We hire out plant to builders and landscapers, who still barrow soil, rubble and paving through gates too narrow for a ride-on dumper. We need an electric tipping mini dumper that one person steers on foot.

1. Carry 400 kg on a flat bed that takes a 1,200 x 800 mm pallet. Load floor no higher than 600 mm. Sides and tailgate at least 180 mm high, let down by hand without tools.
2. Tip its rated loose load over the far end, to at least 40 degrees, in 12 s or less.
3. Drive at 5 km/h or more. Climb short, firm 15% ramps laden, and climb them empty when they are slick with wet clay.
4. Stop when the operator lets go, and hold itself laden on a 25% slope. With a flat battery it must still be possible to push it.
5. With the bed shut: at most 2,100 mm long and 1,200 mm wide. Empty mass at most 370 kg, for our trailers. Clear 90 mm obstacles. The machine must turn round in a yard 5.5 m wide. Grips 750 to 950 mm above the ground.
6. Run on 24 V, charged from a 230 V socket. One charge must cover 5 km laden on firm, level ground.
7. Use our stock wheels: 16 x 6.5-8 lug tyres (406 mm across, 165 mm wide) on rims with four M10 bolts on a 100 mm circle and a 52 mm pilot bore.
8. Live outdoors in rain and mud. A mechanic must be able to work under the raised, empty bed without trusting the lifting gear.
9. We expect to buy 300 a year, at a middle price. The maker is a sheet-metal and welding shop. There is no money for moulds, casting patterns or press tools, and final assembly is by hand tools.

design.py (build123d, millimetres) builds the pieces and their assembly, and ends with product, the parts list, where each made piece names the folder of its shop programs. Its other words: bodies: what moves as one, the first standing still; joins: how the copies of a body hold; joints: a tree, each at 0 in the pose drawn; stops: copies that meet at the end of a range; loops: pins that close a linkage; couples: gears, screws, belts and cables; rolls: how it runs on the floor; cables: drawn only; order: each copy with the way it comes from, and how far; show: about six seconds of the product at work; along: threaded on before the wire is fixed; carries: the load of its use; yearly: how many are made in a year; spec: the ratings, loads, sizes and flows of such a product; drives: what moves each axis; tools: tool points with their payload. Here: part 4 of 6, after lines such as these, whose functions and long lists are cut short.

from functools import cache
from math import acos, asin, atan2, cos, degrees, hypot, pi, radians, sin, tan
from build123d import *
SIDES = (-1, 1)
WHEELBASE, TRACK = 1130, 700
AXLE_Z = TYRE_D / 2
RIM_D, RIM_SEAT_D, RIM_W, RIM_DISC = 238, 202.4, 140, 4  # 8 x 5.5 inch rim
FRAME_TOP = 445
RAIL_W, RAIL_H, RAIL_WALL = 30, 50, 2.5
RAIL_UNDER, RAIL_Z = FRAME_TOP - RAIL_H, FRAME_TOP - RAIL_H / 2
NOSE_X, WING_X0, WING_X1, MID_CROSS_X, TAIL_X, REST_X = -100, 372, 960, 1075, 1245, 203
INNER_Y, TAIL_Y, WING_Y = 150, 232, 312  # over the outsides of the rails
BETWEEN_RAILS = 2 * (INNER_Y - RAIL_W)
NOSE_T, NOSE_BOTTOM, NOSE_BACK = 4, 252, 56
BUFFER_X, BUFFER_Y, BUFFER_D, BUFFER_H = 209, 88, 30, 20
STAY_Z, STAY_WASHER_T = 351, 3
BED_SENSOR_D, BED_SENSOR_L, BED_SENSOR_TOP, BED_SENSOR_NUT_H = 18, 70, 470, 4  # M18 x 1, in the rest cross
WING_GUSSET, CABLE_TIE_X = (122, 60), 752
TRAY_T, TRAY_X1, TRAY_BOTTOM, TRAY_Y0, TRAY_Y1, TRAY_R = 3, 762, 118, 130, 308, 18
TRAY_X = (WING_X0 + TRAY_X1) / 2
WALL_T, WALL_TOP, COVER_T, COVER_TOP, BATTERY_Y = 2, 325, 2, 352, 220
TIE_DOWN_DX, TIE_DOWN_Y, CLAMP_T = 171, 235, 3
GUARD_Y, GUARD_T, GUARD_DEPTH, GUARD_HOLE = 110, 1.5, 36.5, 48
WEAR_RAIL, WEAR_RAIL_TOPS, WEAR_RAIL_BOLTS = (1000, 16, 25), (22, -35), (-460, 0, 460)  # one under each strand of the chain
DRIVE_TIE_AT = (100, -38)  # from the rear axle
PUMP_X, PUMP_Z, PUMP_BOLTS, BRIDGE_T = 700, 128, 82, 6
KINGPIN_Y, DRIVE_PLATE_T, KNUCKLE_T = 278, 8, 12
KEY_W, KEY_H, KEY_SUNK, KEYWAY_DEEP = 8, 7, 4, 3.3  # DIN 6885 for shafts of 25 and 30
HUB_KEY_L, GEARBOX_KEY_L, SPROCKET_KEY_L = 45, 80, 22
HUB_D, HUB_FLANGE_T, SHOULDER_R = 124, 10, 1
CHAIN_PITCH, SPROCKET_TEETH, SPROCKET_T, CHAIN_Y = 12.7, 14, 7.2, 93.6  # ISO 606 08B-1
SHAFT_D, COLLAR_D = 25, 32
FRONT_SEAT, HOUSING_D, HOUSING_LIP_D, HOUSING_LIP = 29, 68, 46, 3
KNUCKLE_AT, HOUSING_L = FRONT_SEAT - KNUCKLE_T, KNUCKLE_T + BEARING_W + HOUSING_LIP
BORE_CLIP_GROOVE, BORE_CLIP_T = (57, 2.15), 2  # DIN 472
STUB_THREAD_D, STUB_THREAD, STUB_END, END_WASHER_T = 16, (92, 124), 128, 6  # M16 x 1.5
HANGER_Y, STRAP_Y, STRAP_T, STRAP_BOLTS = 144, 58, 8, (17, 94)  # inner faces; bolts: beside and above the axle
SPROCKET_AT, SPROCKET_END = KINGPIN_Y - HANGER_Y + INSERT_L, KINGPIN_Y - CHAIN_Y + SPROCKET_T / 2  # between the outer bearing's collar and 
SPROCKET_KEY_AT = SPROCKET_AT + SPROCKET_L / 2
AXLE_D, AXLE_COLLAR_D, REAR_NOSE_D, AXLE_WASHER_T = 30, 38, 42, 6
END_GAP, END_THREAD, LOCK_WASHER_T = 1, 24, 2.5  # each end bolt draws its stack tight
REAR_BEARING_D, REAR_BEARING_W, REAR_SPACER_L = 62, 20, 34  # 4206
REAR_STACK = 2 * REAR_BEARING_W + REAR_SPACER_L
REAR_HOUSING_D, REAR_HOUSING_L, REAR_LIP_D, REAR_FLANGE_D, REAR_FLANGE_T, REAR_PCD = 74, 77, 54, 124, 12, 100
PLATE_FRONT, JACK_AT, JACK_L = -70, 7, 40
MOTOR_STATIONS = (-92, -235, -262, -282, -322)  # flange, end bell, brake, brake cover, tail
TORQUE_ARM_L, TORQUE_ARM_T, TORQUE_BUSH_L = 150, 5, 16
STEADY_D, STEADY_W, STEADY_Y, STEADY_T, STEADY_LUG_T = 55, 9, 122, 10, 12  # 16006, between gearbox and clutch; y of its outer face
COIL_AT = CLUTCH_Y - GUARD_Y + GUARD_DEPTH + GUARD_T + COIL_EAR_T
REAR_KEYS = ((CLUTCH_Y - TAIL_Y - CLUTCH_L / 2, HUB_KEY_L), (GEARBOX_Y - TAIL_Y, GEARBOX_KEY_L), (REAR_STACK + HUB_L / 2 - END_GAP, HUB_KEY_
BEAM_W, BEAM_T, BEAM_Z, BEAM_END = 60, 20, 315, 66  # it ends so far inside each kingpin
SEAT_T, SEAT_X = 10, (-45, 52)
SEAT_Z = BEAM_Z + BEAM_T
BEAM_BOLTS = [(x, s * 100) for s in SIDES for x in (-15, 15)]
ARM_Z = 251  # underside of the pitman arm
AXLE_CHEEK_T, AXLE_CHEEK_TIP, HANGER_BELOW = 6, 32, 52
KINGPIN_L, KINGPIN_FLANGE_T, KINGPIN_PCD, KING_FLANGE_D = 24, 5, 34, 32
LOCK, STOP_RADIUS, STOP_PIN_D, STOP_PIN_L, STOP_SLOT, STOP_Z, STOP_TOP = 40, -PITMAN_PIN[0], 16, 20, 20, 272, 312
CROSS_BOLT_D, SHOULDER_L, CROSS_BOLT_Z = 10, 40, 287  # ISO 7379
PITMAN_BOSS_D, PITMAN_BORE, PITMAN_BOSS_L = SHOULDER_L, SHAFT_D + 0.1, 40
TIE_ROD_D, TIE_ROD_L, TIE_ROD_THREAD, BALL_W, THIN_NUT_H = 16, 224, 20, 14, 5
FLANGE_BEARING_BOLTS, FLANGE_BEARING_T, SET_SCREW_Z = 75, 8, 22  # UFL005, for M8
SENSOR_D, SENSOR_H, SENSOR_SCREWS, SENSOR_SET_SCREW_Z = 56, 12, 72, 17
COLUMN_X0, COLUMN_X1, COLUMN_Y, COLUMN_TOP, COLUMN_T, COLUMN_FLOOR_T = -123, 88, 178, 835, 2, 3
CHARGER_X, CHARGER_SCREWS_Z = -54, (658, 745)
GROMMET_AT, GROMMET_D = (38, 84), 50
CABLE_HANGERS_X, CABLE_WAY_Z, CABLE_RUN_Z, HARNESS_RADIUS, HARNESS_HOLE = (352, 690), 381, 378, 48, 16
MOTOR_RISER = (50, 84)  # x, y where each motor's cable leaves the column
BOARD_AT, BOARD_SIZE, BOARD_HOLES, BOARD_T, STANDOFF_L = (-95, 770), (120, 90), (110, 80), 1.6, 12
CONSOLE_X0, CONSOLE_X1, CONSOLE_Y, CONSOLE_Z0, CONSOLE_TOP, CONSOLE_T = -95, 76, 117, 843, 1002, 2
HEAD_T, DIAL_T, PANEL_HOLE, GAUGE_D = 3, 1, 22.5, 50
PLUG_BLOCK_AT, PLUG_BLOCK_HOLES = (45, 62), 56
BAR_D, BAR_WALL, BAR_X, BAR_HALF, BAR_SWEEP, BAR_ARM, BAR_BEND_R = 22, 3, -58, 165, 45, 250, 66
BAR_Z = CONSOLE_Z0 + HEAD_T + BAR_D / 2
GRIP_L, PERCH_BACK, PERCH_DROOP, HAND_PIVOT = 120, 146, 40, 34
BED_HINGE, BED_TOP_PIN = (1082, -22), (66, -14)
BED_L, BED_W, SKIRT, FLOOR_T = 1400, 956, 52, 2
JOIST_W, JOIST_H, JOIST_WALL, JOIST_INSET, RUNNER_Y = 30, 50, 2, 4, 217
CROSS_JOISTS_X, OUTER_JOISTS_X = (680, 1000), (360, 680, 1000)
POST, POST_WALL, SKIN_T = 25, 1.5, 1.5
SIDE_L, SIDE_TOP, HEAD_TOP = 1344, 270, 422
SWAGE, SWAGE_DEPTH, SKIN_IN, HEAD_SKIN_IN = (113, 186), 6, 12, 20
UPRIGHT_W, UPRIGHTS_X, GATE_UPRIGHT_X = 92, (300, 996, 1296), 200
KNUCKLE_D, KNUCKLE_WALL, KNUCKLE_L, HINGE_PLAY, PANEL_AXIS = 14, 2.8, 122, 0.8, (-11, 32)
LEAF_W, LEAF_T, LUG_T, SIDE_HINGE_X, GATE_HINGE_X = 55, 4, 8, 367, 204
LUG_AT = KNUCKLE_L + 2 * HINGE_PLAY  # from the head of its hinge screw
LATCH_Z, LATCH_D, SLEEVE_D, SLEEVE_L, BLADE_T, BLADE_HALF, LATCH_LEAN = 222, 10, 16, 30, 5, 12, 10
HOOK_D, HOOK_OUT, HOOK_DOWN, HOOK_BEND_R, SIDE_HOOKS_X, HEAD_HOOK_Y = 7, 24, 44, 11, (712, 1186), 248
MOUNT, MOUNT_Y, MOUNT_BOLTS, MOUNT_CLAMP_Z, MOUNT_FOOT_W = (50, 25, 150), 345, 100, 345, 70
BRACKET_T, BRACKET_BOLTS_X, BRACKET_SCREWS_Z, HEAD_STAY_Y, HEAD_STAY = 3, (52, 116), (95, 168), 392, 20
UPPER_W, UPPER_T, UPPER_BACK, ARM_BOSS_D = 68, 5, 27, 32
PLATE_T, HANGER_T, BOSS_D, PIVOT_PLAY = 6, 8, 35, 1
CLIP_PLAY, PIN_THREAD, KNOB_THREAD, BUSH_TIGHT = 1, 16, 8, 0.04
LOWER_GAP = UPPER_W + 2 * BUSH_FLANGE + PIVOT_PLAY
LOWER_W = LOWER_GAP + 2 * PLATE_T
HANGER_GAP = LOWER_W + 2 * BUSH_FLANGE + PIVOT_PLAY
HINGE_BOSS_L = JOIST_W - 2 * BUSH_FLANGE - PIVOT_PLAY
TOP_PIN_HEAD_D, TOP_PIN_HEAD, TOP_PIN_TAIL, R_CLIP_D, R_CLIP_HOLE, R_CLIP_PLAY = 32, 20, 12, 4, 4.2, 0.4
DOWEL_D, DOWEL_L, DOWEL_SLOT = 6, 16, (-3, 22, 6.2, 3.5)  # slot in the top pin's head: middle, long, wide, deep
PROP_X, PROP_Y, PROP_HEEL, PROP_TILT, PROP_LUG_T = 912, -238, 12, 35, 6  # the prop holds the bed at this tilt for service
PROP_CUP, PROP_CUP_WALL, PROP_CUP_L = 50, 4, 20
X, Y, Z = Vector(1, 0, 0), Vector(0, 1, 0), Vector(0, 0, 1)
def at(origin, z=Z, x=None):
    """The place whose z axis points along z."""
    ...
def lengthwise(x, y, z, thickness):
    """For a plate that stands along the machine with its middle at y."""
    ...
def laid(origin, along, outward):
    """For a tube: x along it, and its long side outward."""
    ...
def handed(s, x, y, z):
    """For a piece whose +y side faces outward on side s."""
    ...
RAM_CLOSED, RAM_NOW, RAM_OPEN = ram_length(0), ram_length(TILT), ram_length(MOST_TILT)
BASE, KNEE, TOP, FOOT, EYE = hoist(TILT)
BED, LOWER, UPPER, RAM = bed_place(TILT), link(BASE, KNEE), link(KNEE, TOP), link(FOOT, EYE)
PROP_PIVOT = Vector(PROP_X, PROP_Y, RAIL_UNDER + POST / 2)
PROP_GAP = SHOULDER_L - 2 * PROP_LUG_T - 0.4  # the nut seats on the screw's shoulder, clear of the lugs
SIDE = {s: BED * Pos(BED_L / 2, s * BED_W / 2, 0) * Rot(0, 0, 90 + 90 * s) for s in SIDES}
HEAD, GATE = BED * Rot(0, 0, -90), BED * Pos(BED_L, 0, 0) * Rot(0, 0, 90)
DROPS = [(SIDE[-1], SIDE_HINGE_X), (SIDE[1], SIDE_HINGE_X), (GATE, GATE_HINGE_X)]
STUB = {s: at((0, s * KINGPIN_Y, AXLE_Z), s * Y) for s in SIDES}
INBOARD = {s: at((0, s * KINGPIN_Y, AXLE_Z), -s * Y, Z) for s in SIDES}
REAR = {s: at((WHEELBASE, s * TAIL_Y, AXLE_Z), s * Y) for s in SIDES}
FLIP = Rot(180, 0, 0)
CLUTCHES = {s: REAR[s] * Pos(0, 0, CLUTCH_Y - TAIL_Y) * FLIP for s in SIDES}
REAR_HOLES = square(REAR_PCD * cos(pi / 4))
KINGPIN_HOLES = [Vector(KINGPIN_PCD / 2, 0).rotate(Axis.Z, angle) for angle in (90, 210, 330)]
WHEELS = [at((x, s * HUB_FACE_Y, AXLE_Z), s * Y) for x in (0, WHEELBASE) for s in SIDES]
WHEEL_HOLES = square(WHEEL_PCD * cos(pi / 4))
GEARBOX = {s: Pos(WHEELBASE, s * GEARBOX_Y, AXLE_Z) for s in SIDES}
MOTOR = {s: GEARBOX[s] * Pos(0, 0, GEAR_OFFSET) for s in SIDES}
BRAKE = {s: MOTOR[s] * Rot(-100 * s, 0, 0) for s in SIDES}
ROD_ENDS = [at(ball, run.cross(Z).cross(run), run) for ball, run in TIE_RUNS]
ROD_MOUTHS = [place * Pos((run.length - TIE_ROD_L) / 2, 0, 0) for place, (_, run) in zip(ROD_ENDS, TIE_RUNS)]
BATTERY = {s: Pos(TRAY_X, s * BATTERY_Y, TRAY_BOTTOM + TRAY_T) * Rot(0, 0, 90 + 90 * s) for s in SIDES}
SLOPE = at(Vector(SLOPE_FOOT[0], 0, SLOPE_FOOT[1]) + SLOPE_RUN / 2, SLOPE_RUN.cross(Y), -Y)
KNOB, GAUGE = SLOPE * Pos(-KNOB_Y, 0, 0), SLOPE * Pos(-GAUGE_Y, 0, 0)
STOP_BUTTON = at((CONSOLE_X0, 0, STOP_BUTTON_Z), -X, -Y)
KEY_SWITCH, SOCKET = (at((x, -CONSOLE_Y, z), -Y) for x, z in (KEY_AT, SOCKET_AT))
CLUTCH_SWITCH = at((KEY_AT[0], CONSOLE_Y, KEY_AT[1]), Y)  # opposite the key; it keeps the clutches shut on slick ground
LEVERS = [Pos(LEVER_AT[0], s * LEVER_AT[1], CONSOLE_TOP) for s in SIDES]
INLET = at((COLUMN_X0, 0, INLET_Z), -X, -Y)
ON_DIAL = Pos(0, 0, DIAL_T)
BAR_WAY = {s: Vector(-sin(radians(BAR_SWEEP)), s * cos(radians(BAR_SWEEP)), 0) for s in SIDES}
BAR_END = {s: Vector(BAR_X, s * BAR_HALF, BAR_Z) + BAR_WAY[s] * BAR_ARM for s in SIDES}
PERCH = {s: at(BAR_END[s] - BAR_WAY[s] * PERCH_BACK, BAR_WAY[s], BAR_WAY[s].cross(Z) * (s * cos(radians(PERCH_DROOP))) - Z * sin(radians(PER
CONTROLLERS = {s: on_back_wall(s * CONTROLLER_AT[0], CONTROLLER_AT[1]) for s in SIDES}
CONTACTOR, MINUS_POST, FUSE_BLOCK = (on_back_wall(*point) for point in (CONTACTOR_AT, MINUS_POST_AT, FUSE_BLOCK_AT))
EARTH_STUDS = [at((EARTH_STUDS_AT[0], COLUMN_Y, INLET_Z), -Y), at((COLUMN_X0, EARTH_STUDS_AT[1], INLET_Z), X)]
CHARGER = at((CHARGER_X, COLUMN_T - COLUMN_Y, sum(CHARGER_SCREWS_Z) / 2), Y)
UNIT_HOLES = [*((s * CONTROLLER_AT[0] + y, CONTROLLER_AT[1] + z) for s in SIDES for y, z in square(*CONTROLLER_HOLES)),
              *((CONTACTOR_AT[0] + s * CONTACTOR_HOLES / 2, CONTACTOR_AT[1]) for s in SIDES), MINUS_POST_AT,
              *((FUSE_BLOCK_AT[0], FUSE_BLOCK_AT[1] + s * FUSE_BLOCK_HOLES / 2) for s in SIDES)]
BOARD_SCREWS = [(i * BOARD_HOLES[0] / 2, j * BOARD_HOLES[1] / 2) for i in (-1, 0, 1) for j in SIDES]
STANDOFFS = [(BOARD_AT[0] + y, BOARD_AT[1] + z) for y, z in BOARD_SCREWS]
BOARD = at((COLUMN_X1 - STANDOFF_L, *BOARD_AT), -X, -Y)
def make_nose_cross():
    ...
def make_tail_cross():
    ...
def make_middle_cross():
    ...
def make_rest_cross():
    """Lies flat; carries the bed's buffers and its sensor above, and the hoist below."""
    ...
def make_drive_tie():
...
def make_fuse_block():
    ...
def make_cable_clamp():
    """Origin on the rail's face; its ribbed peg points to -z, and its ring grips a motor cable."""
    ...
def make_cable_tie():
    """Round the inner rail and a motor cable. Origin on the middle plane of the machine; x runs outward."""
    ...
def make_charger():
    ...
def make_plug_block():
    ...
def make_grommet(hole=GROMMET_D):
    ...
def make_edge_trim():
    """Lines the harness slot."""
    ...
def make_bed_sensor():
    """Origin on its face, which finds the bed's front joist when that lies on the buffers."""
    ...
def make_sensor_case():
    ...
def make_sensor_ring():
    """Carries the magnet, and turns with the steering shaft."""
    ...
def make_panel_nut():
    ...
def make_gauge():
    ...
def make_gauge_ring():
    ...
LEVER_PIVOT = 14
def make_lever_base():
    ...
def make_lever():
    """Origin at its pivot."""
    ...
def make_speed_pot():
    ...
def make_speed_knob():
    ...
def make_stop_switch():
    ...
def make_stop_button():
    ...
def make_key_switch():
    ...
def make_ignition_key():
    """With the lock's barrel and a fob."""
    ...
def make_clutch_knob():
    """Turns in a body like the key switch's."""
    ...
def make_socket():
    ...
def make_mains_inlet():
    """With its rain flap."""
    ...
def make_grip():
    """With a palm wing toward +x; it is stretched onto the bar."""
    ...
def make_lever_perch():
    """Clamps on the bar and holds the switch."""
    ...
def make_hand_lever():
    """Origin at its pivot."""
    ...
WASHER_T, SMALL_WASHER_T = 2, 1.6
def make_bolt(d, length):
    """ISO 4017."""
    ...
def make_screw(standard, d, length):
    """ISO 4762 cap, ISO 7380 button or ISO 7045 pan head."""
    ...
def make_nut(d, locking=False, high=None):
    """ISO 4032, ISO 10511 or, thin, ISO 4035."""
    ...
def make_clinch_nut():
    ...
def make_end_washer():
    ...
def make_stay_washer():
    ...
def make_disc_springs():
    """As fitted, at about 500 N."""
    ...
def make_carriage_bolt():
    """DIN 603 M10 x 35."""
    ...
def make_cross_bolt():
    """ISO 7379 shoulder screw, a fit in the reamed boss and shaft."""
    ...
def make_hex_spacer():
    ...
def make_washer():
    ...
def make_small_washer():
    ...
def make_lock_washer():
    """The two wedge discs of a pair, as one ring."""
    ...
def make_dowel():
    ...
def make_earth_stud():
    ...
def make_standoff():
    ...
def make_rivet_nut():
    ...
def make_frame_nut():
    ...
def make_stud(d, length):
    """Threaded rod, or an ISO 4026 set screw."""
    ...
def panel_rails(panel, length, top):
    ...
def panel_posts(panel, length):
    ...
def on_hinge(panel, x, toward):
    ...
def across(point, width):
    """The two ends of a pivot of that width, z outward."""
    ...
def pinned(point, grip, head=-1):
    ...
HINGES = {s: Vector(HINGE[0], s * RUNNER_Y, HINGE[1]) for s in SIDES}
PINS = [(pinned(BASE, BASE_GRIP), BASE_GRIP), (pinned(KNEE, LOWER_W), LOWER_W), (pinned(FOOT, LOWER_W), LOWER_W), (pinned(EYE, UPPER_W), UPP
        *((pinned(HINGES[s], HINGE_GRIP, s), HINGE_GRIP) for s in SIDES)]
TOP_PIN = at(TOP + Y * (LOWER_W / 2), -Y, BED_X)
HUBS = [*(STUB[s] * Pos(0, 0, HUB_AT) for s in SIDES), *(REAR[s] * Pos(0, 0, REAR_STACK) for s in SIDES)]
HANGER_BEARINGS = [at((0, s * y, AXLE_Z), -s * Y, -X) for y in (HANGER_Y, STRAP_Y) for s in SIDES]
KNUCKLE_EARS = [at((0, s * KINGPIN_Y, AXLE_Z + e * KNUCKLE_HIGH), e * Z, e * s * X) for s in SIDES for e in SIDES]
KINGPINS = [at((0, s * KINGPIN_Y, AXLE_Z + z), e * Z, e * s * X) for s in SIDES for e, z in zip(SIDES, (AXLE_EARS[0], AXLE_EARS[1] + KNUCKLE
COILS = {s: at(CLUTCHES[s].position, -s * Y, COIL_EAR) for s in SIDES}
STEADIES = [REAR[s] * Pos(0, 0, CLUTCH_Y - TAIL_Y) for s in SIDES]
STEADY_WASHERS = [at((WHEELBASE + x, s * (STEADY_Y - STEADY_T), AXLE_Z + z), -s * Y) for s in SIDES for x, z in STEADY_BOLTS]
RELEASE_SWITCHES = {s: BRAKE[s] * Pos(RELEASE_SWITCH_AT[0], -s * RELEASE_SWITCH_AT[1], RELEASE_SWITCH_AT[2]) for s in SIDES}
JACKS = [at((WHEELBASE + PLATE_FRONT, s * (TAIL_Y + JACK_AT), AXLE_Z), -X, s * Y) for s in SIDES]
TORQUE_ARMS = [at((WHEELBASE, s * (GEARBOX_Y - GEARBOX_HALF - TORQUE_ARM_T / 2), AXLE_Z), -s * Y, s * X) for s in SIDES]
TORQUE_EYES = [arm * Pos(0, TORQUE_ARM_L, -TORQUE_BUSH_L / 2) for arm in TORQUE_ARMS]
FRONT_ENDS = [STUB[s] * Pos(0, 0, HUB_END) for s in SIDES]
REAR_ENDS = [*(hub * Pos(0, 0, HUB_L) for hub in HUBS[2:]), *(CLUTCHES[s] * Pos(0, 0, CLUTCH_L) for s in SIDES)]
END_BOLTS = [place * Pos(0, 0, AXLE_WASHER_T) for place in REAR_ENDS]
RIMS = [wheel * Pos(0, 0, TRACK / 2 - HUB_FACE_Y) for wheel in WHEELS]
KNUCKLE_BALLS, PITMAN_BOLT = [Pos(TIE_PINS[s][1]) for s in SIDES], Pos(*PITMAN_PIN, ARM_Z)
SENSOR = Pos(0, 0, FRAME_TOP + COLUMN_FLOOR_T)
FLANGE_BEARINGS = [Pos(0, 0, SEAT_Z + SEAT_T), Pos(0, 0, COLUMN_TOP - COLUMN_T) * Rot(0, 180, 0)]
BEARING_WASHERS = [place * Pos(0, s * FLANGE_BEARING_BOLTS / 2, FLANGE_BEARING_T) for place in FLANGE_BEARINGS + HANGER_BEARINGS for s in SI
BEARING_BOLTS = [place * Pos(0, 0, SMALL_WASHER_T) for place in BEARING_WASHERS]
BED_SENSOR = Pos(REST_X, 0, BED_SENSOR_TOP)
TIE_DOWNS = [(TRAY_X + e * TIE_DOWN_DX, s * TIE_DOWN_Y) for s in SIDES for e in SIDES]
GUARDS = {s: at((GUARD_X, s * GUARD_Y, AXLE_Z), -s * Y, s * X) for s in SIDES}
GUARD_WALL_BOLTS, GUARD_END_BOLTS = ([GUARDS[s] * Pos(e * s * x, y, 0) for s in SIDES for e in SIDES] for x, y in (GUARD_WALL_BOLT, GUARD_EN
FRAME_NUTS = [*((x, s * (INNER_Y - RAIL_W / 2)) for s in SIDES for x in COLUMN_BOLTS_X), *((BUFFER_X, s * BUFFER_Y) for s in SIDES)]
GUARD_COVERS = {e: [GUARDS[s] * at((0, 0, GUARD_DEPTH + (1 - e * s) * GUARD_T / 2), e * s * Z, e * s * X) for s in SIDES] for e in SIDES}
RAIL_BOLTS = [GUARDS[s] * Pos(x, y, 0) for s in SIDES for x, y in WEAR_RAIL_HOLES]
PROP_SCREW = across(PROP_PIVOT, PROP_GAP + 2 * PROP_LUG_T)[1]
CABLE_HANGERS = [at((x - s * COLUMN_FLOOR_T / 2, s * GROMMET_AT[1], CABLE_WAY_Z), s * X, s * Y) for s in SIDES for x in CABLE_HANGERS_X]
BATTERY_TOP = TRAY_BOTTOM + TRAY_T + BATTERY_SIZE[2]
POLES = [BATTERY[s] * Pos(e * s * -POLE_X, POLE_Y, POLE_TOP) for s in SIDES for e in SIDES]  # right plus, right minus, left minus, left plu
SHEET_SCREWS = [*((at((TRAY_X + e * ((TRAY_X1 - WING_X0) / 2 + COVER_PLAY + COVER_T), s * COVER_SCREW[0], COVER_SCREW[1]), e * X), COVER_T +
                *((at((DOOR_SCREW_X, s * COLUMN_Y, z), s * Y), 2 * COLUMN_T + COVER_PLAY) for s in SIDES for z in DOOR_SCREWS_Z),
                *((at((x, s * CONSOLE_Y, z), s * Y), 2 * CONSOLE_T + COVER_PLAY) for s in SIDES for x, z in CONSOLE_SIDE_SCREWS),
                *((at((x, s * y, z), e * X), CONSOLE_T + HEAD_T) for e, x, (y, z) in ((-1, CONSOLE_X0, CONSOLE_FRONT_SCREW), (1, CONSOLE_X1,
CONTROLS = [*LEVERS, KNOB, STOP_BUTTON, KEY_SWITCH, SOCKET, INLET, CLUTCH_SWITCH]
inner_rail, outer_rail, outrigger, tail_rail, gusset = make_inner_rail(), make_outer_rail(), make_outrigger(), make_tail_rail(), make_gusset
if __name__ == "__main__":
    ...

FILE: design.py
    hanger, stay, drive_plate, hinge_lug, tray, tray_wall = make_hoist_hanger(), make_hoist_stay(), make_drive_plate(), make_hinge_lug(), make_battery_tray(), make_tray_wall()
    cover, clamp, guard, guard_spacer, battery, buffer = make_battery_cover(), make_battery_clamp(), make_chain_guard(), make_guard_spacer(), make_battery(), make_buffer()
    housing, inner_ring, outer_ring, bore_clip = make_bearing_housing(), make_bearing_inner(), make_bearing_outer(), make_bore_clip()
    rear_housing, rear_outer_ring, rear_inner_ring, rear_hub = make_rear_housing(), make_rear_bearing_outer(), make_rear_bearing_inner(), make_rear_hub()
    rear_outer_spacer, rear_inner_spacer, axle_washer, carriage_bolt = make_rear_outer_spacer(), make_rear_inner_spacer(), make_axle_washer(), make_carriage_bolt()
    half_shaft, rear_axle, hub, sprocket, chain = make_half_shaft(), make_rear_axle(), make_hub(), make_sprocket(), make_chain()
    bell, cage, race, strap, strap_lug = make_joint_bell(), make_joint_cage(), make_joint_race(), make_bearing_strap(), make_strap_lug()
    steady_arm, steady_lug, steady_outer, steady_inner, release_switch = make_steady_arm(), make_steady_lug(), make_steady_outer(), make_steady_inner(), make_release_switch()
    clutch_hub, clutch_drum, clutch_coil, jack_lug, torque_lug, torque_arm = make_clutch_hub(), make_clutch_drum(), make_clutch_coil(), make_jack_lug(), make_torque_lug(), make_torque_arm()

    tyre, rim, valve, end_washer, stay_washer, small_washer = make_tyre(), make_rim(), make_valve(), make_end_washer(), make_stay_washer(), make_small_washer()
    case, gear_wheel, pinion, stator, rotor, end_bell = make_gearbox_case(), make_gear_wheel(), make_gear_pinion(), make_motor_stator(), make_motor_rotor(), make_motor_end_bell()
    magnet, disc, brake_cover, brake_lever = make_brake_magnet(), make_brake_disc(), make_brake_cover(), make_brake_lever()
    shaft_hanger, knuckle_plate, knuckle_arm, kingpin, king_bush = make_shaft_hanger(), make_knuckle_plate(), make_knuckle_arm(), make_kingpin(), make_kingpin_bush()
    axle_cheek, axle_ear, knuckle_ear, tie_spacer = make_axle_cheek(), make_axle_ear(), make_knuckle_ear(), make_tie_spacer()
    tie_rod, rod_end, ball, flange_bearing, insert = make_tie_rod(), make_rod_end(), make_rod_end_ball(), make_flange_bearing(), make_bearing_insert()
    controller, grommet, panel_nut, lever_base, lever = make_motor_controller(), make_grommet(), make_panel_nut(), make_lever_base(), make_lever()
    grip, perch, hand_lever, clinch_nut = make_grip(), make_lever_perch(), make_hand_lever(), make_clinch_nut()
    arm_plate, arm_boss, pivot_bush, knee_pin, hinge_pin, circlip = make_lower_arm_plate(), make_arm_boss(), make_pivot_bush(), make_knee_pin(), make_hinge_pin(), make_circlip()
    runner, cross_joist, outer_joist, rib, bed_lug, panel_lug = make_bed_runner(), make_cross_joist(), make_outer_joist(), make_top_pin_rib(), make_bed_lug(), make_panel_lug()
    side_rail, end_rail, panel_post, head_post, side_skin, upright = make_side_rail(), make_end_rail(), make_panel_post(), make_head_post(), make_side_skin(), make_upright()
    mount, rope_hook, leaf, knuckle, sleeve = make_extension_mount(), make_rope_hook(), make_hinge_leaf(), make_hinge_knuckle(), make_latch_sleeve()
    latch_handle, latch_hook, peg, sill_sleeve, cable_hanger = make_latch_handle(), make_latch_hook(), make_latch_peg(), make_sill_sleeve(), make_cable_hanger()
    tie_down, standoff, rivet_nut = make_stud(6, 245), make_standoff(), make_rivet_nut()
    disc_springs, washer, lock_washer, set_screw, frame_nut, earth_stud = make_disc_springs(), make_washer(), make_lock_washer(), make_stud(6, 6), make_frame_nut(), make_earth_stud()
    guard_cover, front_cover, hex_spacer, wear_rail, prop_lug, buffer_stem = make_guard_cover(), make_front_cover(), make_hex_spacer(), make_wear_rail(), make_prop_lug(), make_buffer_stem()
    sprocket_spacer, hinge_boss, cable_clamp, cable_tie = make_sprocket_spacer(), make_hinge_boss(), make_cable_clamp(), make_cable_tie()
    wing_gusset, end_rib, mount_foot, sprocket_clip = make_wing_gusset(), make_end_rib(), make_mount_foot(), make_sprocket_clip()

    assembly = Compound(children=[
        *[laid((NOSE_X, s * (INNER_Y - RAIL_W / 2), RAIL_Z), X, s * Y) * inner_rail for s in SIDES],  # Inner rail
        laid((NOSE_X + RAIL_W / 2, -INNER_Y, RAIL_Z), Y, -X) * make_nose_cross(),  # Nose cross-1
        *[laid((WING_X0, s * (WING_Y - RAIL_W / 2), RAIL_Z), X, s * Y) * outer_rail for s in SIDES],  # Outer rail
        *[laid((x - e * RAIL_W / 2, s * INNER_Y, RAIL_Z), s * Y, e * X) * outrigger for s in SIDES for e, x in zip(SIDES, (WING_X0, WING_X1))],  # Outrigger
        *[laid((WING_X1, s * (TAIL_Y - RAIL_W / 2), RAIL_Z), X, s * Y) * tail_rail for s in SIDES],  # Tail rail
        laid((TAIL_X - RAIL_W / 2, -TAIL_Y, RAIL_Z), Y, X) * make_tail_cross(),  # Tail cross-1
        laid((MID_CROSS_X, -BETWEEN_RAILS / 2, RAIL_Z), Y, X) * make_middle_cross(),  # Middle cross-1
        laid((REST_X, -BETWEEN_RAILS / 2, FRAME_TOP - RAIL_W / 2), Y, X) * make_rest_cross(),  # Rest cross-1
        Pos(0, 0, NOSE_BOTTOM) * make_nose_box(),  # Nose box-1
        Pos(0, 0, STOP_Z) * make_stop_plate(),  # Stop plate-1
        Pos(0, 0, SEAT_Z) * make_axle_seat(),  # Axle seat-1
        *[lengthwise(REST_X, s * (INNER_Y - NOSE_T / 2), STAY_Z, NOSE_T) * gusset for s in SIDES],  # Gusset
        *[at((WING_X0, s * INNER_Y, RAIL_Z - s * NOSE_T / 2), s * Z) * wing_gusset for s in SIDES],  # Wing gusset
        *[lengthwise(BASE.X, s * (HANGER_GAP + HANGER_T) / 2, BASE.Z, HANGER_T) * hanger for s in SIDES],  # Hoist hanger
        *[at((REST_X, s * BASE_GRIP / 2, STAY_Z), s * Y) * stay for s in SIDES],  # Hoist stay
        *[at((REST_X, s * INNER_Y, STAY_Z), s * Y) * stay_washer for s in SIDES],  # Stay washer
        *[at((REST_X, s * (INNER_Y + STAY_WASHER_T), STAY_Z), s * Y) * make_bolt(10, 130) for s in SIDES],  # Stay bolt
        *[at((REST_X, s * HANGER_GAP / 2, STAY_Z), -s * Y) * make_nut(10, True) for s in SIDES],  # Stay nut
        *[lengthwise(WHEELBASE, s * (TAIL_Y - DRIVE_PLATE_T / 2), AXLE_Z, DRIVE_PLATE_T) * drive_plate for s in SIDES],  # Drive plate
        laid((WHEELBASE + DRIVE_TIE_AT[0], DRIVE_PLATE_T - TAIL_Y, AXLE_Z + DRIVE_TIE_AT[1]), Y, X) * make_drive_tie(),  # Drive tie-1
        *[lengthwise(WHEELBASE, s * (STEADY_Y + STEADY_LUG_T / 2), AXLE_Z, STEADY_LUG_T) * steady_lug for s in SIDES],  # Steady lug
        *[place * jack_lug for place in JACKS],  # Jack lug
        *[place * Pos(0, 0, -HANGER_T) * torque_lug for place in TORQUE_EYES],  # Torque lug
        *[lengthwise(PROP_X, PROP_Y + e * (PROP_GAP + PROP_LUG_T) / 2, PROP_PIVOT.Z, PROP_LUG_T) * prop_lug for e in SIDES],  # Prop lug
        laid(PROP_PIVOT + X * PROP_HEEL, -X, -Z) * make_prop(),  # Prop-1
        PROP_SCREW * make_cross_bolt(),  # Prop bolt-1
        PROP_SCREW * Pos(0, 0, -SHOULDER_L) * FLIP * make_nut(8, True),  # Prop nut-1
        *[lengthwise(*HINGES[s], HANGER_T) * hinge_lug for s in SIDES],  # Hinge lug
        *[pinned(HINGES[s], HINGE_BOSS_L) * hinge_boss for s in SIDES],  # Hinge boss
        *[Pos(x, y, FRAME_TOP) * FLIP * frame_nut for x, y in FRAME_NUTS],  # Frame nut
        *[Pos(BUFFER_X, s * BUFFER_Y, FRAME_TOP) * buffer_stem for s in SIDES],  # Buffer stem
        *[Pos(BUFFER_X, s * BUFFER_Y, FRAME_TOP + BUFFER_STEM_L) * buffer for s in SIDES],  # Buffer
        BED_SENSOR * make_bed_sensor(),  # Bed sensor-1
        *[at((REST_X, 0, z), out) * make_nut(BED_SENSOR_D, high=BED_SENSOR_NUT_H) for z, out in ((FRAME_TOP, Z), (FRAME_TOP - RAIL_W, -Z))],  # Bed sensor nut

        *[handed(s, TRAY_X, TRAY_Y0, TRAY_BOTTOM) * tray for s in SIDES],  # Battery tray
        *[lengthwise(TRAY_X, s * (TRAY_Y0 - WALL_T / 2), TRAY_BOTTOM, WALL_T) * tray_wall for s in SIDES],  # Tray wall
        *[handed(s, TRAY_X, WING_Y, TRAY_BOTTOM) * cover for s in SIDES],  # Battery cover
        *[BATTERY[s] * battery for s in SIDES],  # Battery
        *[handed(s, TRAY_X, TIE_DOWN_Y, BATTERY_TOP) * clamp for s in SIDES],  # Battery clamp
        *[Pos(x, y, BATTERY_TOP + 14) * tie_down for x, y in TIE_DOWNS],  # Tie-down rod
        *[Pos(x, y, BATTERY_TOP + CLAMP_T) * make_nut(6, True) for x, y in TIE_DOWNS],  # Clamp nut
        *[Pos(x, y, TRAY_BOTTOM) * FLIP * make_nut(6, True) for x, y in TIE_DOWNS],  # Tray nut
        POLES[0] * make_main_fuse(),  # Main fuse-1
        *[pole * make_bolt(8, 12) for pole in POLES[1:]],  # Pole bolt
        *[place * make_bolt(6, 12) for place, _ in SHEET_SCREWS],  # Cover screw
        *[place * Pos(0, 0, -both) * FLIP * clinch_nut for place, both in SHEET_SCREWS],  # Clinch nut
        *[GUARDS[s] * guard for s in SIDES],  # Chain guard
        *[GUARDS[s] * Pos(0, top - WEAR_RAIL[1] / 2, GUARD_T) * wear_rail for s in SIDES for top in WEAR_RAIL_TOPS],  # Wear rail
        *[place * FLIP * make_bolt(6, 35) for place in RAIL_BOLTS],  # Rail bolt
        *[place * Pos(0, 0, GUARD_T + WEAR_RAIL[2]) * make_nut(6, True) for place in RAIL_BOLTS],  # Rail nut
        *[place * front_cover for place in GUARD_COVERS[-1]],  # Front cover
        *[place * guard_cover for place in GUARD_COVERS[1]],  # Guard cover
        *[place * FLIP * guard_spacer for place in GUARD_WALL_BOLTS],  # Guard spacer
        *[place * Pos(0, 0, GUARD_Y - TRAY_Y0) * FLIP * make_bolt(8, 40) for place in GUARD_WALL_BOLTS],  # Guard bolt
        *[place * FLIP * make_bolt(8, 12) for place in GUARD_END_BOLTS],  # Guard end bolt
        *[place * Pos(0, 0, GUARD_T) * hex_spacer for place in GUARD_WALL_BOLTS + GUARD_END_BOLTS],  # Hex spacer
        *[place * Pos(0, 0, GUARD_DEPTH + GUARD_T) * make_bolt(8, 12) for place in GUARD_WALL_BOLTS + GUARD_END_BOLTS[::2]],  # Guard screw
        *[COILS[s] * Pos(COIL_EAR.length, 0, COIL_AT) * make_bolt(8, 16) for s in SIDES],  # Ear screw
        PUMP * Pos(0, 0, -BRIDGE_T) * make_pump_bridge(),  # Pump bridge-1
        PUMP * make_pump_block(),  # Pump block-1
        PUMP * make_pump_motor(),  # Pump motor-1
        PUMP * make_oil_tank(),  # Oil tank-1
        *[PUMP * at((s * 41, y, z), s * X) * make_screw("ISO4762", 6, 16) for s in SIDES for y, z in PUMP_EARS],  # Flange screw
        *[PUMP * Pos(0, s * PUMP_BOLTS / 2, -BRIDGE_T) * FLIP * make_bolt(10, 20) for s in SIDES],  # Pump bolt

        *[STUB[s] * Pos(0, 0, KNUCKLE_AT) * housing for s in SIDES],  # Bearing housing
        *[STUB[s] * Pos(0, 0, FRONT_SEAT) * outer_ring for s in SIDES],  # Bearing outer ring
        *[STUB[s] * Pos(0, 0, FRONT_SEAT) * inner_ring for s in SIDES],  # Bearing inner ring
        *[STUB[s] * Pos(0, 0, FRONT_SEAT - BORE_CLIP_T) * bore_clip for s in SIDES],  # Bore clip
        *[REAR[s] * rear_housing for s in SIDES],  # Rear housing
        *[REAR[s] * Pos(0, 0, z) * rear_outer_ring for s in SIDES for z in (REAR_STACK - REAR_BEARING_W, 0)],  # Rear bearing outer ring
        *[REAR[s] * Pos(0, 0, z) * rear_inner_ring for s in SIDES for z in (REAR_STACK - REAR_BEARING_W, 0)],  # Rear bearing inner ring
        *[REAR[s] * Pos(0, 0, REAR_BEARING_W) * rear_outer_spacer for s in SIDES],  # Rear outer spacer
        *[REAR[s] * Pos(0, 0, REAR_BEARING_W) * rear_inner_spacer for s in SIDES],  # Rear inner spacer
        *[REAR[s] * Pos(0, 0, STEADY_Y - TAIL_Y) * sprocket_spacer for s in SIDES],  # Sprocket spacer
        *[lengthwise(WHEELBASE, s * (STEADY_Y - STEADY_T / 2), AXLE_Z, STEADY_T) * steady_arm for s in SIDES],  # Steady arm
        *[place * steady_outer for place in STEADIES],  # Steady outer ring
        *[place * steady_inner for place in STEADIES],  # Steady inner ring
        *[place * washer for place in STEADY_WASHERS],  # Steady washer
        *[place * Pos(0, 0, WASHER_T) * make_bolt(10, 25) for place in STEADY_WASHERS],  # Steady bolt
        *[REAR[s] * Pos(x, y, -DRIVE_PLATE_T) * FLIP * carriage_bolt for s in SIDES for x, y in REAR_HOLES],  # Carriage bolt
        *[REAR[s] * Pos(x, y, REAR_FLANGE_T) * make_nut(10, True) for s in SIDES for x, y in REAR_HOLES],  # Housing nut
        *[place * Pos(0, 0, JACK_L + PLATE_FRONT + REAR_FLANGE_D / 2) * make_bolt(8, JACK_L) for place in JACKS],  # Jack screw
        *[place * Pos(0, 0, DRIVE_PLATE_T) * make_nut(8) for place in JACKS],  # Jack nut
        *[INBOARD[s] * half_shaft for s in SIDES],  # Half shaft
        *[place * flange_bearing for place in HANGER_BEARINGS],  # Hanger bearing
        *[place * insert for place in HANGER_BEARINGS],  # Hanger insert
        *[place * at((SHAFT_D / 2 + 6, 0, SET_SCREW_Z), X) * set_screw for place in HANGER_BEARINGS],  # Hanger set screw
        *[place * make_bolt(8, 20) for place in BEARING_BOLTS[4:]],  # Hanger bolt
        *[lengthwise(0, s * (STRAP_Y + STRAP_T / 2), AXLE_Z, STRAP_T) * strap for s in SIDES],  # Bearing strap
        *[at((e * STRAP_BOLTS[0], s * STRAP_Y, AXLE_Z + STRAP_BOLTS[1]), -s * Y) * make_bolt(10, 20) for s in SIDES for e in SIDES],  # Strap bolt
        *[CLUTCHES[s] * clutch_hub for s in SIDES],  # Clutch hub
        *[CLUTCHES[s] * clutch_drum for s in SIDES],  # Clutch drum
        *[COILS[s] * clutch_coil for s in SIDES],  # Clutch coil
        *[REAR[s] * rear_axle for s in SIDES],  # Rear axle
        *[INBOARD[s] * Pos(SHAFT_D / 2 - KEY_SUNK, 0, SPROCKET_KEY_AT) * make_key(SPROCKET_KEY_L) for s in SIDES],  # Sprocket key
        *[REAR[s] * Pos(SHAFT_D / 2 - KEY_SUNK, 0, REAR_KEYS[0][0]) * make_key(HUB_KEY_L) for s in SIDES],  # Clutch key
        *[REAR[s] * Pos(AXLE_D / 2 - KEY_SUNK, 0, REAR_KEYS[1][0]) * make_key(GEARBOX_KEY_L) for s in SIDES],  # Gearbox key
        *[REAR[s] * Pos(AXLE_D / 2 - KEY_SUNK, 0, REAR_KEYS[2][0]) * make_key(HUB_KEY_L) for s in SIDES],  # Rear key
        *[STUB[s] * bell for s in SIDES],  # Joint bell
        *[STUB[s] * cage for s in SIDES],  # Joint cage
        *[INBOARD[s] * race for s in SIDES],  # Joint race
        *[place * hub for place in HUBS[:2]],  # Hub
        *[place * rear_hub for place in HUBS[2:]],  # Rear hub
        *[INBOARD[s] * Pos(0, 0, SPROCKET_AT) * sprocket for s in SIDES],  # Sprocket
        *[INBOARD[s] * Pos(0, 0, SPROCKET_END + 0.05) * sprocket_clip for s in SIDES],  # Sprocket clip
        *[at((0, s * CHAIN_Y, AXLE_Z), -Y) * chain for s in SIDES],  # Chain
        *[place * end_washer for place in FRONT_ENDS],  # End washer
        *[place * Pos(0, 0, END_WASHER_T) * make_nut(STUB_THREAD_D, True) for place in FRONT_ENDS],  # Shaft nut
        *[place * axle_washer for place in REAR_ENDS],  # Axle washer
        *[place * lock_washer for place in END_BOLTS],  # Lock washer
        *[place * Pos(0, 0, LOCK_WASHER_T) * make_bolt(10, 30) for place in END_BOLTS],  # End bolt
        *[at(place.position, -Y) * tyre for place in RIMS],  # Tyre
        *[place * rim for place in RIMS],  # Rim
        *[place * Rot(0, 0, 120) * VALVE * valve for place in RIMS],  # Valve
        *[wheel * Pos(x, y, -HUB_FLANGE_T) * FLIP * make_bolt(10, 30) for wheel in WHEELS for x, y in WHEEL_HOLES],  # Wheel bolt
        *[wheel * Pos(x, y, RIM_DISC) * make_nut(10, True) for wheel in WHEELS for x, y in WHEEL_HOLES],  # Wheel nut

        *[GEARBOX[s] * case for s in SIDES],  # Gearbox case
        *[GEARBOX[s] * at((0, 0, 0), s * Y) * gear_wheel for s in SIDES],  # Gear wheel
        *[MOTOR[s] * pinion for s in SIDES],  # Gear pinion
        *[MOTOR[s] * stator for s in SIDES],  # Motor stator
        *[MOTOR[s] * rotor for s in SIDES],  # Motor rotor
        *[MOTOR[s] * end_bell for s in SIDES],  # Motor end bell
        *[BRAKE[s] * magnet for s in SIDES],  # Brake magnet
        *[MOTOR[s] * disc for s in SIDES],  # Brake disc
        *[MOTOR[s] * at((MOTOR_STATIONS[3], 0, 0), -X) * brake_cover for s in SIDES],  # Brake cover
        *[BRAKE[s] * brake_lever for s in SIDES],  # Brake lever
        *[RELEASE_SWITCHES[s] * release_switch for s in SIDES],  # Release switch
        *[place * torque_arm for place in TORQUE_ARMS],  # Torque arm
        *[place * Pos(x, y, TORQUE_ARM_T / 2) * make_bolt(8, 16) for place in TORQUE_ARMS for x, y in GEARBOX_BOSSES],  # Gearbox screw
        *[place * Pos(0, 0, TORQUE_BUSH_L) * make_bolt(10, 40) for place in TORQUE_EYES],  # Torque bolt
        *[place * Pos(0, 0, -HANGER_T) * FLIP * make_nut(10, True) for place in TORQUE_EYES],  # Torque nut

        Pos(0, 0, BEAM_Z) * make_axle_beam(),  # Axle beam-1
        *[Pos(x, y, BEAM_Z) * FLIP * make_bolt(10, 45) for x, y in BEAM_BOLTS],  # Beam bolt
        *[Pos(x, y, SEAT_Z + SEAT_T) * washer for x, y in BEAM_BOLTS],  # Beam washer
        *[Pos(x, y, SEAT_Z + SEAT_T + WASHER_T) * make_nut(10, True) for x, y in BEAM_BOLTS],  # Beam nut
        *[lengthwise(0, s * (HANGER_Y + KNUCKLE_T / 2), AXLE_Z, KNUCKLE_T) * shaft_hanger for s in SIDES],  # Shaft hanger
        *[lengthwise(0, s * (STRAP_Y + STRAP_T + KNUCKLE_T / 2), AXLE_Z, KNUCKLE_T) * strap_lug for s in SIDES],  # Strap lug
        *[at((e * (BEAM_W - AXLE_CHEEK_T) / 2 + s * AXLE_CHEEK_T / 2, s * KINGPIN_Y, AXLE_Z), -s * X, -s * Y) * axle_cheek for s in SIDES for e in SIDES],  # Axle cheek
        *[place * Pos(0, 0, -KNUCKLE_T) * axle_ear for place in KINGPINS],  # Axle ear
        *[lengthwise(0, s * (KINGPIN_Y + KNUCKLE_AT + KNUCKLE_T / 2), AXLE_Z, KNUCKLE_T) * knuckle_plate for s in SIDES],  # Knuckle plate
        *[place * knuckle_ear for place in KNUCKLE_EARS],  # Knuckle ear
        *[place * Pos(0, 0, KNUCKLE_T) * king_bush for place in KNUCKLE_EARS],  # Kingpin bush
        *[at((0, s * KINGPIN_Y, AXLE_Z - s * KNUCKLE_T / 2), s * Z) * knuckle_arm for s in SIDES],  # Knuckle arm
        *[place * kingpin for place in KINGPINS],  # Kingpin
        *[place * Pos(hole + Z * KINGPIN_FLANGE_T) * make_screw("ISO4762", 6, 16) for place in KINGPINS for hole in KINGPIN_HOLES],  # Kingpin screw
        *[place * at((0, 0, 0), X) * tie_rod for place in ROD_MOUTHS[::2]],  # Tie rod
        *[place * rod_end for place in ROD_ENDS],  # Rod end
        *[Pos(place.position) * ball for place in ROD_ENDS],  # Rod end ball
        *[place * at((0, 0, 0), -X) * make_nut(10, high=THIN_NUT_H) for place in ROD_MOUTHS],  # Jam nut
        *[place * Pos(0, 0, BALL_W / 2) * make_bolt(10, 45) for place in KNUCKLE_BALLS],  # Tie bolt
        PITMAN_BOLT * Pos(0, 0, KNUCKLE_T + STOP_PIN_L) * make_bolt(10, 80),  # Long tie bolt-1
        PITMAN_BOLT * FLIP * make_nut(10, high=THIN_NUT_H),  # Tie spacer nut-1
        *[place * Pos(0, 0, -THIN_NUT_H - BALL_W / 2) * tie_spacer for place in KNUCKLE_BALLS],  # Tie spacer
        *[place * Pos(0, 0, -BALL_W / 2 - THIN_NUT_H - KNUCKLE_T) * FLIP * make_nut(10, True) for place in KNUCKLE_BALLS],  # Tie lock nut
        PITMAN_BOLT * Pos(0, 0, -THIN_NUT_H - 2 * BALL_W) * FLIP * make_nut(10, True),  # Tie lock nut-3
        Pos(0, 0, ARM_Z) * make_pitman_arm(),  # Pitman arm-1
        Pos(0, 0, ARM_Z + KNUCKLE_T) * make_pitman_boss(),  # Pitman boss-1
        PITMAN_BOLT * Pos(0, 0, KNUCKLE_T) * make_stop_pin(),  # Stop pin-1
        at((PITMAN_BOSS_D / 2, 0, CROSS_BOLT_Z), X) * make_cross_bolt(),  # Cross bolt-1
        at((-PITMAN_BOSS_D / 2, 0, CROSS_BOLT_Z), -X) * make_nut(8, True),  # Cross nut-1
        Pos(0, 0, ARM_Z) * make_steering_shaft(),  # Steering shaft-1
        *[place * flange_bearing for place in FLANGE_BEARINGS],  # Flange bearing
        *[place * insert for place in FLANGE_BEARINGS],  # Bearing insert

        *[place * at((SHAFT_D / 2 + 6, 0, SET_SCREW_Z), X) * set_screw for place in FLANGE_BEARINGS],  # Set screw
        Pos(0, 0, CONSOLE_Z0 - HEAD_SPACER_L) * make_head_spacer(),  # Head spacer-1
        SENSOR * make_sensor_case(),  # Sensor case-1
        SENSOR * make_sensor_ring(),  # Sensor ring-1
        SENSOR * at((-SHAFT_D / 2 - 6, 0, SENSOR_SET_SCREW_Z), -X) * set_screw,  # Sensor set screw-1
        *[Pos(0, s * SENSOR_SCREWS / 2, FRAME_TOP) * FLIP * make_screw("ISO7380", 5, 10) for s in SIDES],  # Sensor screw
        *[place * small_washer for place in BEARING_WASHERS],  # Bearing washer
        *[place * make_bolt(8, 20) for place in BEARING_BOLTS[:2]],  # Lower bearing bolt
        *[Pos(0, s * FLANGE_BEARING_BOLTS / 2, COLUMN_TOP) * make_screw("ISO7380", 8, 25) for s in SIDES],  # Upper bearing screw
        *[place * make_nut(8, True) for place in BEARING_BOLTS[2:4]],  # Upper bearing nut

        Pos(0, 0, FRAME_TOP) * make_column_shell(),  # Column shell-1
        Pos(0, 0, FRAME_TOP) * make_column_floor(),  # Column floor-1
        Pos(0, 0, COLUMN_TOP) * make_column_lid(),  # Column lid-1
        Pos(0, 0, COLUMN_TOP) * make_upstand(),  # Upstand-1
        Pos(0, 0, COLUMN_TOP) * make_edge_trim(),  # Edge trim-1
        Pos(COLUMN_X0, 0, DOOR_Z) * make_column_door(),  # Column door-1
        *[Pos(x, y, FRAME_TOP + COLUMN_FLOOR_T) * make_bolt(8, 20) for x, y in FRAME_NUTS[:4]],  # Column bolt
        *[place * earth_stud for place in EARTH_STUDS],  # Earth stud
        *[place * Pos(0, 0, COLUMN_T) * make_nut(5, True) for place in EARTH_STUDS],  # Earth nut
        *[at((MOTOR_RISER[0], s * BETWEEN_RAILS / 2, RAIL_Z), -s * Y) * cable_clamp for s in SIDES],  # Cable clamp
        *[at((CABLE_TIE_X, 0, 0), s * X, s * Y) * cable_tie for s in SIDES],  # Cable tie
        *[Pos(GROMMET_AT[0], s * GROMMET_AT[1], FRAME_TOP) * grommet for s in SIDES],  # Grommet
        *[place * cable_hanger for place in CABLE_HANGERS],  # Cable hanger
        *[place * grommet for place in CABLE_HANGERS],  # Grommet
        CONSOLE * Pos(HARNESS_RADIUS, 0, 0) * make_grommet(HARNESS_HOLE),  # Harness grommet-1
        *[CONTROLLERS[s] * controller for s in SIDES],  # Motor controller
        CONTACTOR * make_contactor(),  # Contactor-1
        MINUS_POST * make_minus_post(),  # Minus post-1
        FUSE_BLOCK * make_fuse_block(),  # Fuse block-1
        *[at((COLUMN_X1, y, z), X) * make_screw("ISO7380", 5, 10) for y, z in UNIT_HOLES],  # Unit screw
        CHARGER * make_charger(),  # Charger-1
        *[at((CHARGER_X, -COLUMN_Y, z), -Y) * make_screw("ISO7380", 5, 10) for z in CHARGER_SCREWS_Z],  # Charger screw
        *[at((COLUMN_X1, y, z), -X) * standoff for y, z in STANDOFFS],  # Standoff
        BOARD * make_control_board(),  # Control board-1
        *[BOARD * Pos(x, y, BOARD_T) * make_screw("ISO7045", 3, 6) for x, y in BOARD_SCREWS],  # Board screw
        INLET * make_mains_inlet(),  # Mains inlet-1

        CONSOLE * make_head_tray(),  # Head tray-1
        CONSOLE * Pos(0, 0, HEAD_T) * make_head_plate(),  # Head plate-1
        Pos(BAR_X, 0, BAR_Z) * make_handlebar(),  # Handlebar-1
        *[at(BAR_END[s] - BAR_WAY[s] * GRIP_L, BAR_WAY[s], BAR_WAY[s].cross(Z) * -s - Z * 0.4) * grip for s in SIDES],  # Grip
        *[PERCH[s] * perch for s in SIDES],  # Lever perch
        *[PERCH[s] * Pos(HAND_PIVOT, 0, 0) * hand_lever for s in SIDES],  # Hand lever
        Pos(*PLUG_BLOCK_AT, CONSOLE_Z0 + HEAD_T) * make_plug_block(),  # Plug block-1
        *[Pos(PLUG_BLOCK_AT[0], PLUG_BLOCK_AT[1] + s * PLUG_BLOCK_HOLES / 2, CONSOLE_Z0) * FLIP * make_screw("ISO7380", 5, 10) for s in SIDES],  # Plug block screw
        CONSOLE * make_console_hood(),  # Console hood-1
        lengthwise(0, CONSOLE_T / 2 - CONSOLE_Y, CONSOLE_Z0, CONSOLE_T) * make_right_cheek(),  # Right cheek-1
        lengthwise(0, CONSOLE_Y - CONSOLE_T / 2, CONSOLE_Z0, CONSOLE_T) * make_left_cheek(),  # Left cheek-1
        CONSOLE * make_console_back(),  # Console back-1
        SLOPE * make_fascia(),  # Fascia-1
        KEY_SWITCH * make_key_dial(),  # Key dial-1
        STOP_BUTTON * make_stop_collar(),  # Stop collar-1
        LEVERS[0] * lever_base,  # Selector base-1
        LEVERS[0] * Pos(0, 0, LEVER_PIVOT) * lever,  # Selector-1
        LEVERS[1] * make_tipping_plate(),  # Tipping plate-1
        LEVERS[1] * ON_DIAL * lever_base,  # Lever base-1
        LEVERS[1] * ON_DIAL * Pos(0, 0, LEVER_PIVOT) * lever,  # Lever-1
        KNOB * ON_DIAL * make_speed_pot(),  # Speed pot-1
        KNOB * ON_DIAL * make_speed_knob(),  # Speed knob-1
        GAUGE * ON_DIAL * make_gauge(),  # Gauge-1
        GAUGE * Pos(0, 0, -CONSOLE_T) * FLIP * make_gauge_ring(),  # Gauge ring-1
        STOP_BUTTON * ON_DIAL * make_stop_switch(),  # Stop switch-1
        STOP_BUTTON * ON_DIAL * make_stop_button(),  # Stop button-1
        KEY_SWITCH * ON_DIAL * make_key_switch(),  # Key switch-1
        KEY_SWITCH * ON_DIAL * make_ignition_key(),  # Ignition key-1
        CLUTCH_SWITCH * make_key_switch(),  # Clutch switch-1
        CLUTCH_SWITCH * make_clutch_knob(),  # Clutch knob-1
        SOCKET * make_socket(),  # Socket-1
        *[place * Pos(0, 0, -CONSOLE_T) * FLIP * panel_nut for place in CONTROLS],  # Panel nut

        *[LOWER * lengthwise(0, s * (LOWER_GAP + PLATE_T) / 2, 0, PLATE_T) * arm_plate for s in SIDES],  # Lower arm plate
        LOWER * Pos(380, 0, -34) * make_lower_arm_web(),  # Lower arm web-1
        pinned(BASE, LOWER_W) * make_base_boss(),  # Base boss-1
        UPPER * make_upper_arm(),  # Upper arm-1
        *[pinned(point, UPPER_W - 2 * UPPER_T) * arm_boss for point in (KNEE, TOP)],  # Arm boss
        *[end * pivot_bush for pivot in ((BASE, LOWER_W), (KNEE, UPPER_W), (TOP, UPPER_W), *((HINGES[s], HINGE_BOSS_L) for s in SIDES)) for end in across(*pivot)],  # Pivot bush
        RAM * make_ram_barrel(),  # Ram barrel-1
        RAM * Pos(RAM_NOW, 0, 0) * make_ram_rod(),  # Ram rod-1
        PINS[0][0] * make_base_pin(),  # Base pin-1
        *[place * knee_pin for place, _ in PINS[1:3]],  # Knee pin
        PINS[3][0] * make_eye_pin(),  # Eye pin-1
        TOP_PIN * make_top_pin(),  # Top pin-1
        TOP_PIN * Pos(0, 0, -TOP_PIN_HEAD) * FLIP * make_pin_knob(),  # Pin knob-1
        TOP_PIN * Pos(0, 0, R_CLIP_AT) * Rot(0, 0, R_CLIP_TURN) * FLIP * make_r_clip(),  # R-clip-1
        TOP_PIN * Pos(TOP_PIN_HEAD_D / 2, 0, PLATE_T - DOWEL_L) * make_dowel(),  # Dowel-1
        *[place * hinge_pin for place, _ in PINS[4:]],  # Hinge pin
        *[place * Pos(0, 0, grip_length + CLIP_PLAY + 0.05) * circlip for place, grip_length in PINS],  # Circlip

        BED * make_bed_floor(),  # Bed floor-1
        BED * laid((JOIST_INSET + JOIST_W / 2, -END_JOIST_L / 2, JOIST_H / 2), Y, X) * make_front_joist(),  # Front joist-1
        BED * laid((BED_L - JOIST_INSET - JOIST_W / 2, -END_JOIST_L / 2, JOIST_H / 2), Y, X) * make_rear_joist(),  # Rear joist-1
        *[BED * Pos(JOIST_X0, s * RUNNER_Y, JOIST_H / 2) * runner for s in SIDES],  # Bed runner
        *[BED * laid((x, JOIST_W / 2 - RUNNER_Y, JOIST_H / 2), Y, X) * cross_joist for x in CROSS_JOISTS_X],  # Cross joist
        *[BED * laid((x, s * (RUNNER_Y + JOIST_W / 2), JOIST_H / 2), s * Y, X) * outer_joist for s in SIDES for x in OUTER_JOISTS_X],  # Outer joist
        BED * laid((OUTER_JOISTS_X[1] - JOIST_W / 2 - PROP_CUP_WALL + PROP_CUP / 2, PROP_Y, 0), -Z, X) * make_prop_cup(),  # Prop cup-1
        *[BED * lengthwise(BED_TOP_PIN[0], s * (LOWER_GAP + PLATE_T) / 2, BED_TOP_PIN[1], PLATE_T) * rib for s in SIDES],  # Top pin rib
        *[BED * lengthwise(BED_HINGE[0], s * RUNNER_Y + e * (JOIST_W + PLATE_T) / 2, BED_HINGE[1], PLATE_T) * bed_lug for s in SIDES for e in SIDES],  # Bed lug
        *[on_hinge(panel, e * (x + LUG_AT + LUG_T / 2) - LUG_T / 2, 1) * panel_lug for panel, x in DROPS for e in SIDES],  # Panel lug
        *[on_hinge(panel, e * x, -e) * make_screw("ISO4762", 8, 140) for panel, x in DROPS for e in SIDES],  # Hinge screw
        *[on_hinge(panel, e * (x + LUG_AT + LUG_T), e) * make_nut(8) for panel, x in DROPS for e in SIDES],  # Hinge nut
        *[on_hinge(panel, e * (x + HINGE_PLAY), e) * knuckle for panel, x in DROPS for e in SIDES],  # Hinge knuckle
        *[panel * at((e * (x + KNUCKLE_L - LEAF_W / 2), 0, PANEL_AXIS[1]), -Y) * leaf for panel, x in DROPS for e in SIDES],  # Hinge leaf
        *[place * side_rail for s in SIDES for place in panel_rails(SIDE[s], SIDE_L, SIDE_TOP)],  # Side rail
        *[place * end_rail for place in panel_rails(GATE, BED_W, SIDE_TOP)],  # Gate rail
        *[place * panel_post for panel, length in ((SIDE[-1], SIDE_L), (SIDE[1], SIDE_L), (GATE, BED_W)) for place in panel_posts(panel, length)],  # Panel post
        *[SIDE[s] * Pos(0, SKIN_IN, 0) * side_skin for s in SIDES],  # Side skin
        GATE * Pos(0, SKIN_IN, 0) * make_gate_skin(),  # Gate skin-1
        *[SIDE[s] * Pos(s * (BED_L / 2 - x), 0, SKIRT + POST) * upright for s in SIDES for x in UPRIGHTS_X],  # Upright
        *[GATE * Pos(e * GATE_UPRIGHT_X, 0, SKIRT + POST) * upright for e in SIDES],  # Upright
        *[SIDE[s] * at((s * (SIDE_L / 2 - POST), 0, (SKIRT + SIDE_TOP) / 2), -s * Z, -s * X) * end_rib for s in SIDES],  # End rib
        *[SIDE[s] * Pos(s * (BED_L / 2 - x), 0, SIDE_TOP - POST / 2) * rope_hook for s in SIDES for x in SIDE_HOOKS_X],  # Side hook
        *[SIDE[s] * at((e * (SIDE_L - POST) / 2, 0, LATCH_Z), -Y) * peg for s in SIDES for e in SIDES],  # Latch peg
        panel_rails(HEAD, BED_W, HEAD_TOP)[0] * make_head_sill(),  # Head sill-1
        panel_rails(HEAD, BED_W, HEAD_TOP)[1] * end_rail,  # Head rail-1
        *[place * head_post for place in panel_posts(HEAD, BED_W)],  # Head post
        HEAD * at((0, HEAD_SKIN_IN + SKIN_T, 0), -Y) * make_head_skin(),  # Head skin-1
        HEAD * laid((-HEAD_STAY_Y, HEAD_STAY / 2, SKIRT + POST), Z, -X) * make_head_stay(),  # Head stay-1
        *[HEAD * Pos(e * HEAD_HOOK_Y, 0, HEAD_TOP - POST / 2) * rope_hook for e in SIDES],  # Head hook
        *[HEAD * laid((e * MOUNT_Y, HEAD_SKIN_IN - MOUNT[1] / 2, MOUNT_Z), Z, -X) * mount for e in SIDES],  # Extension mount
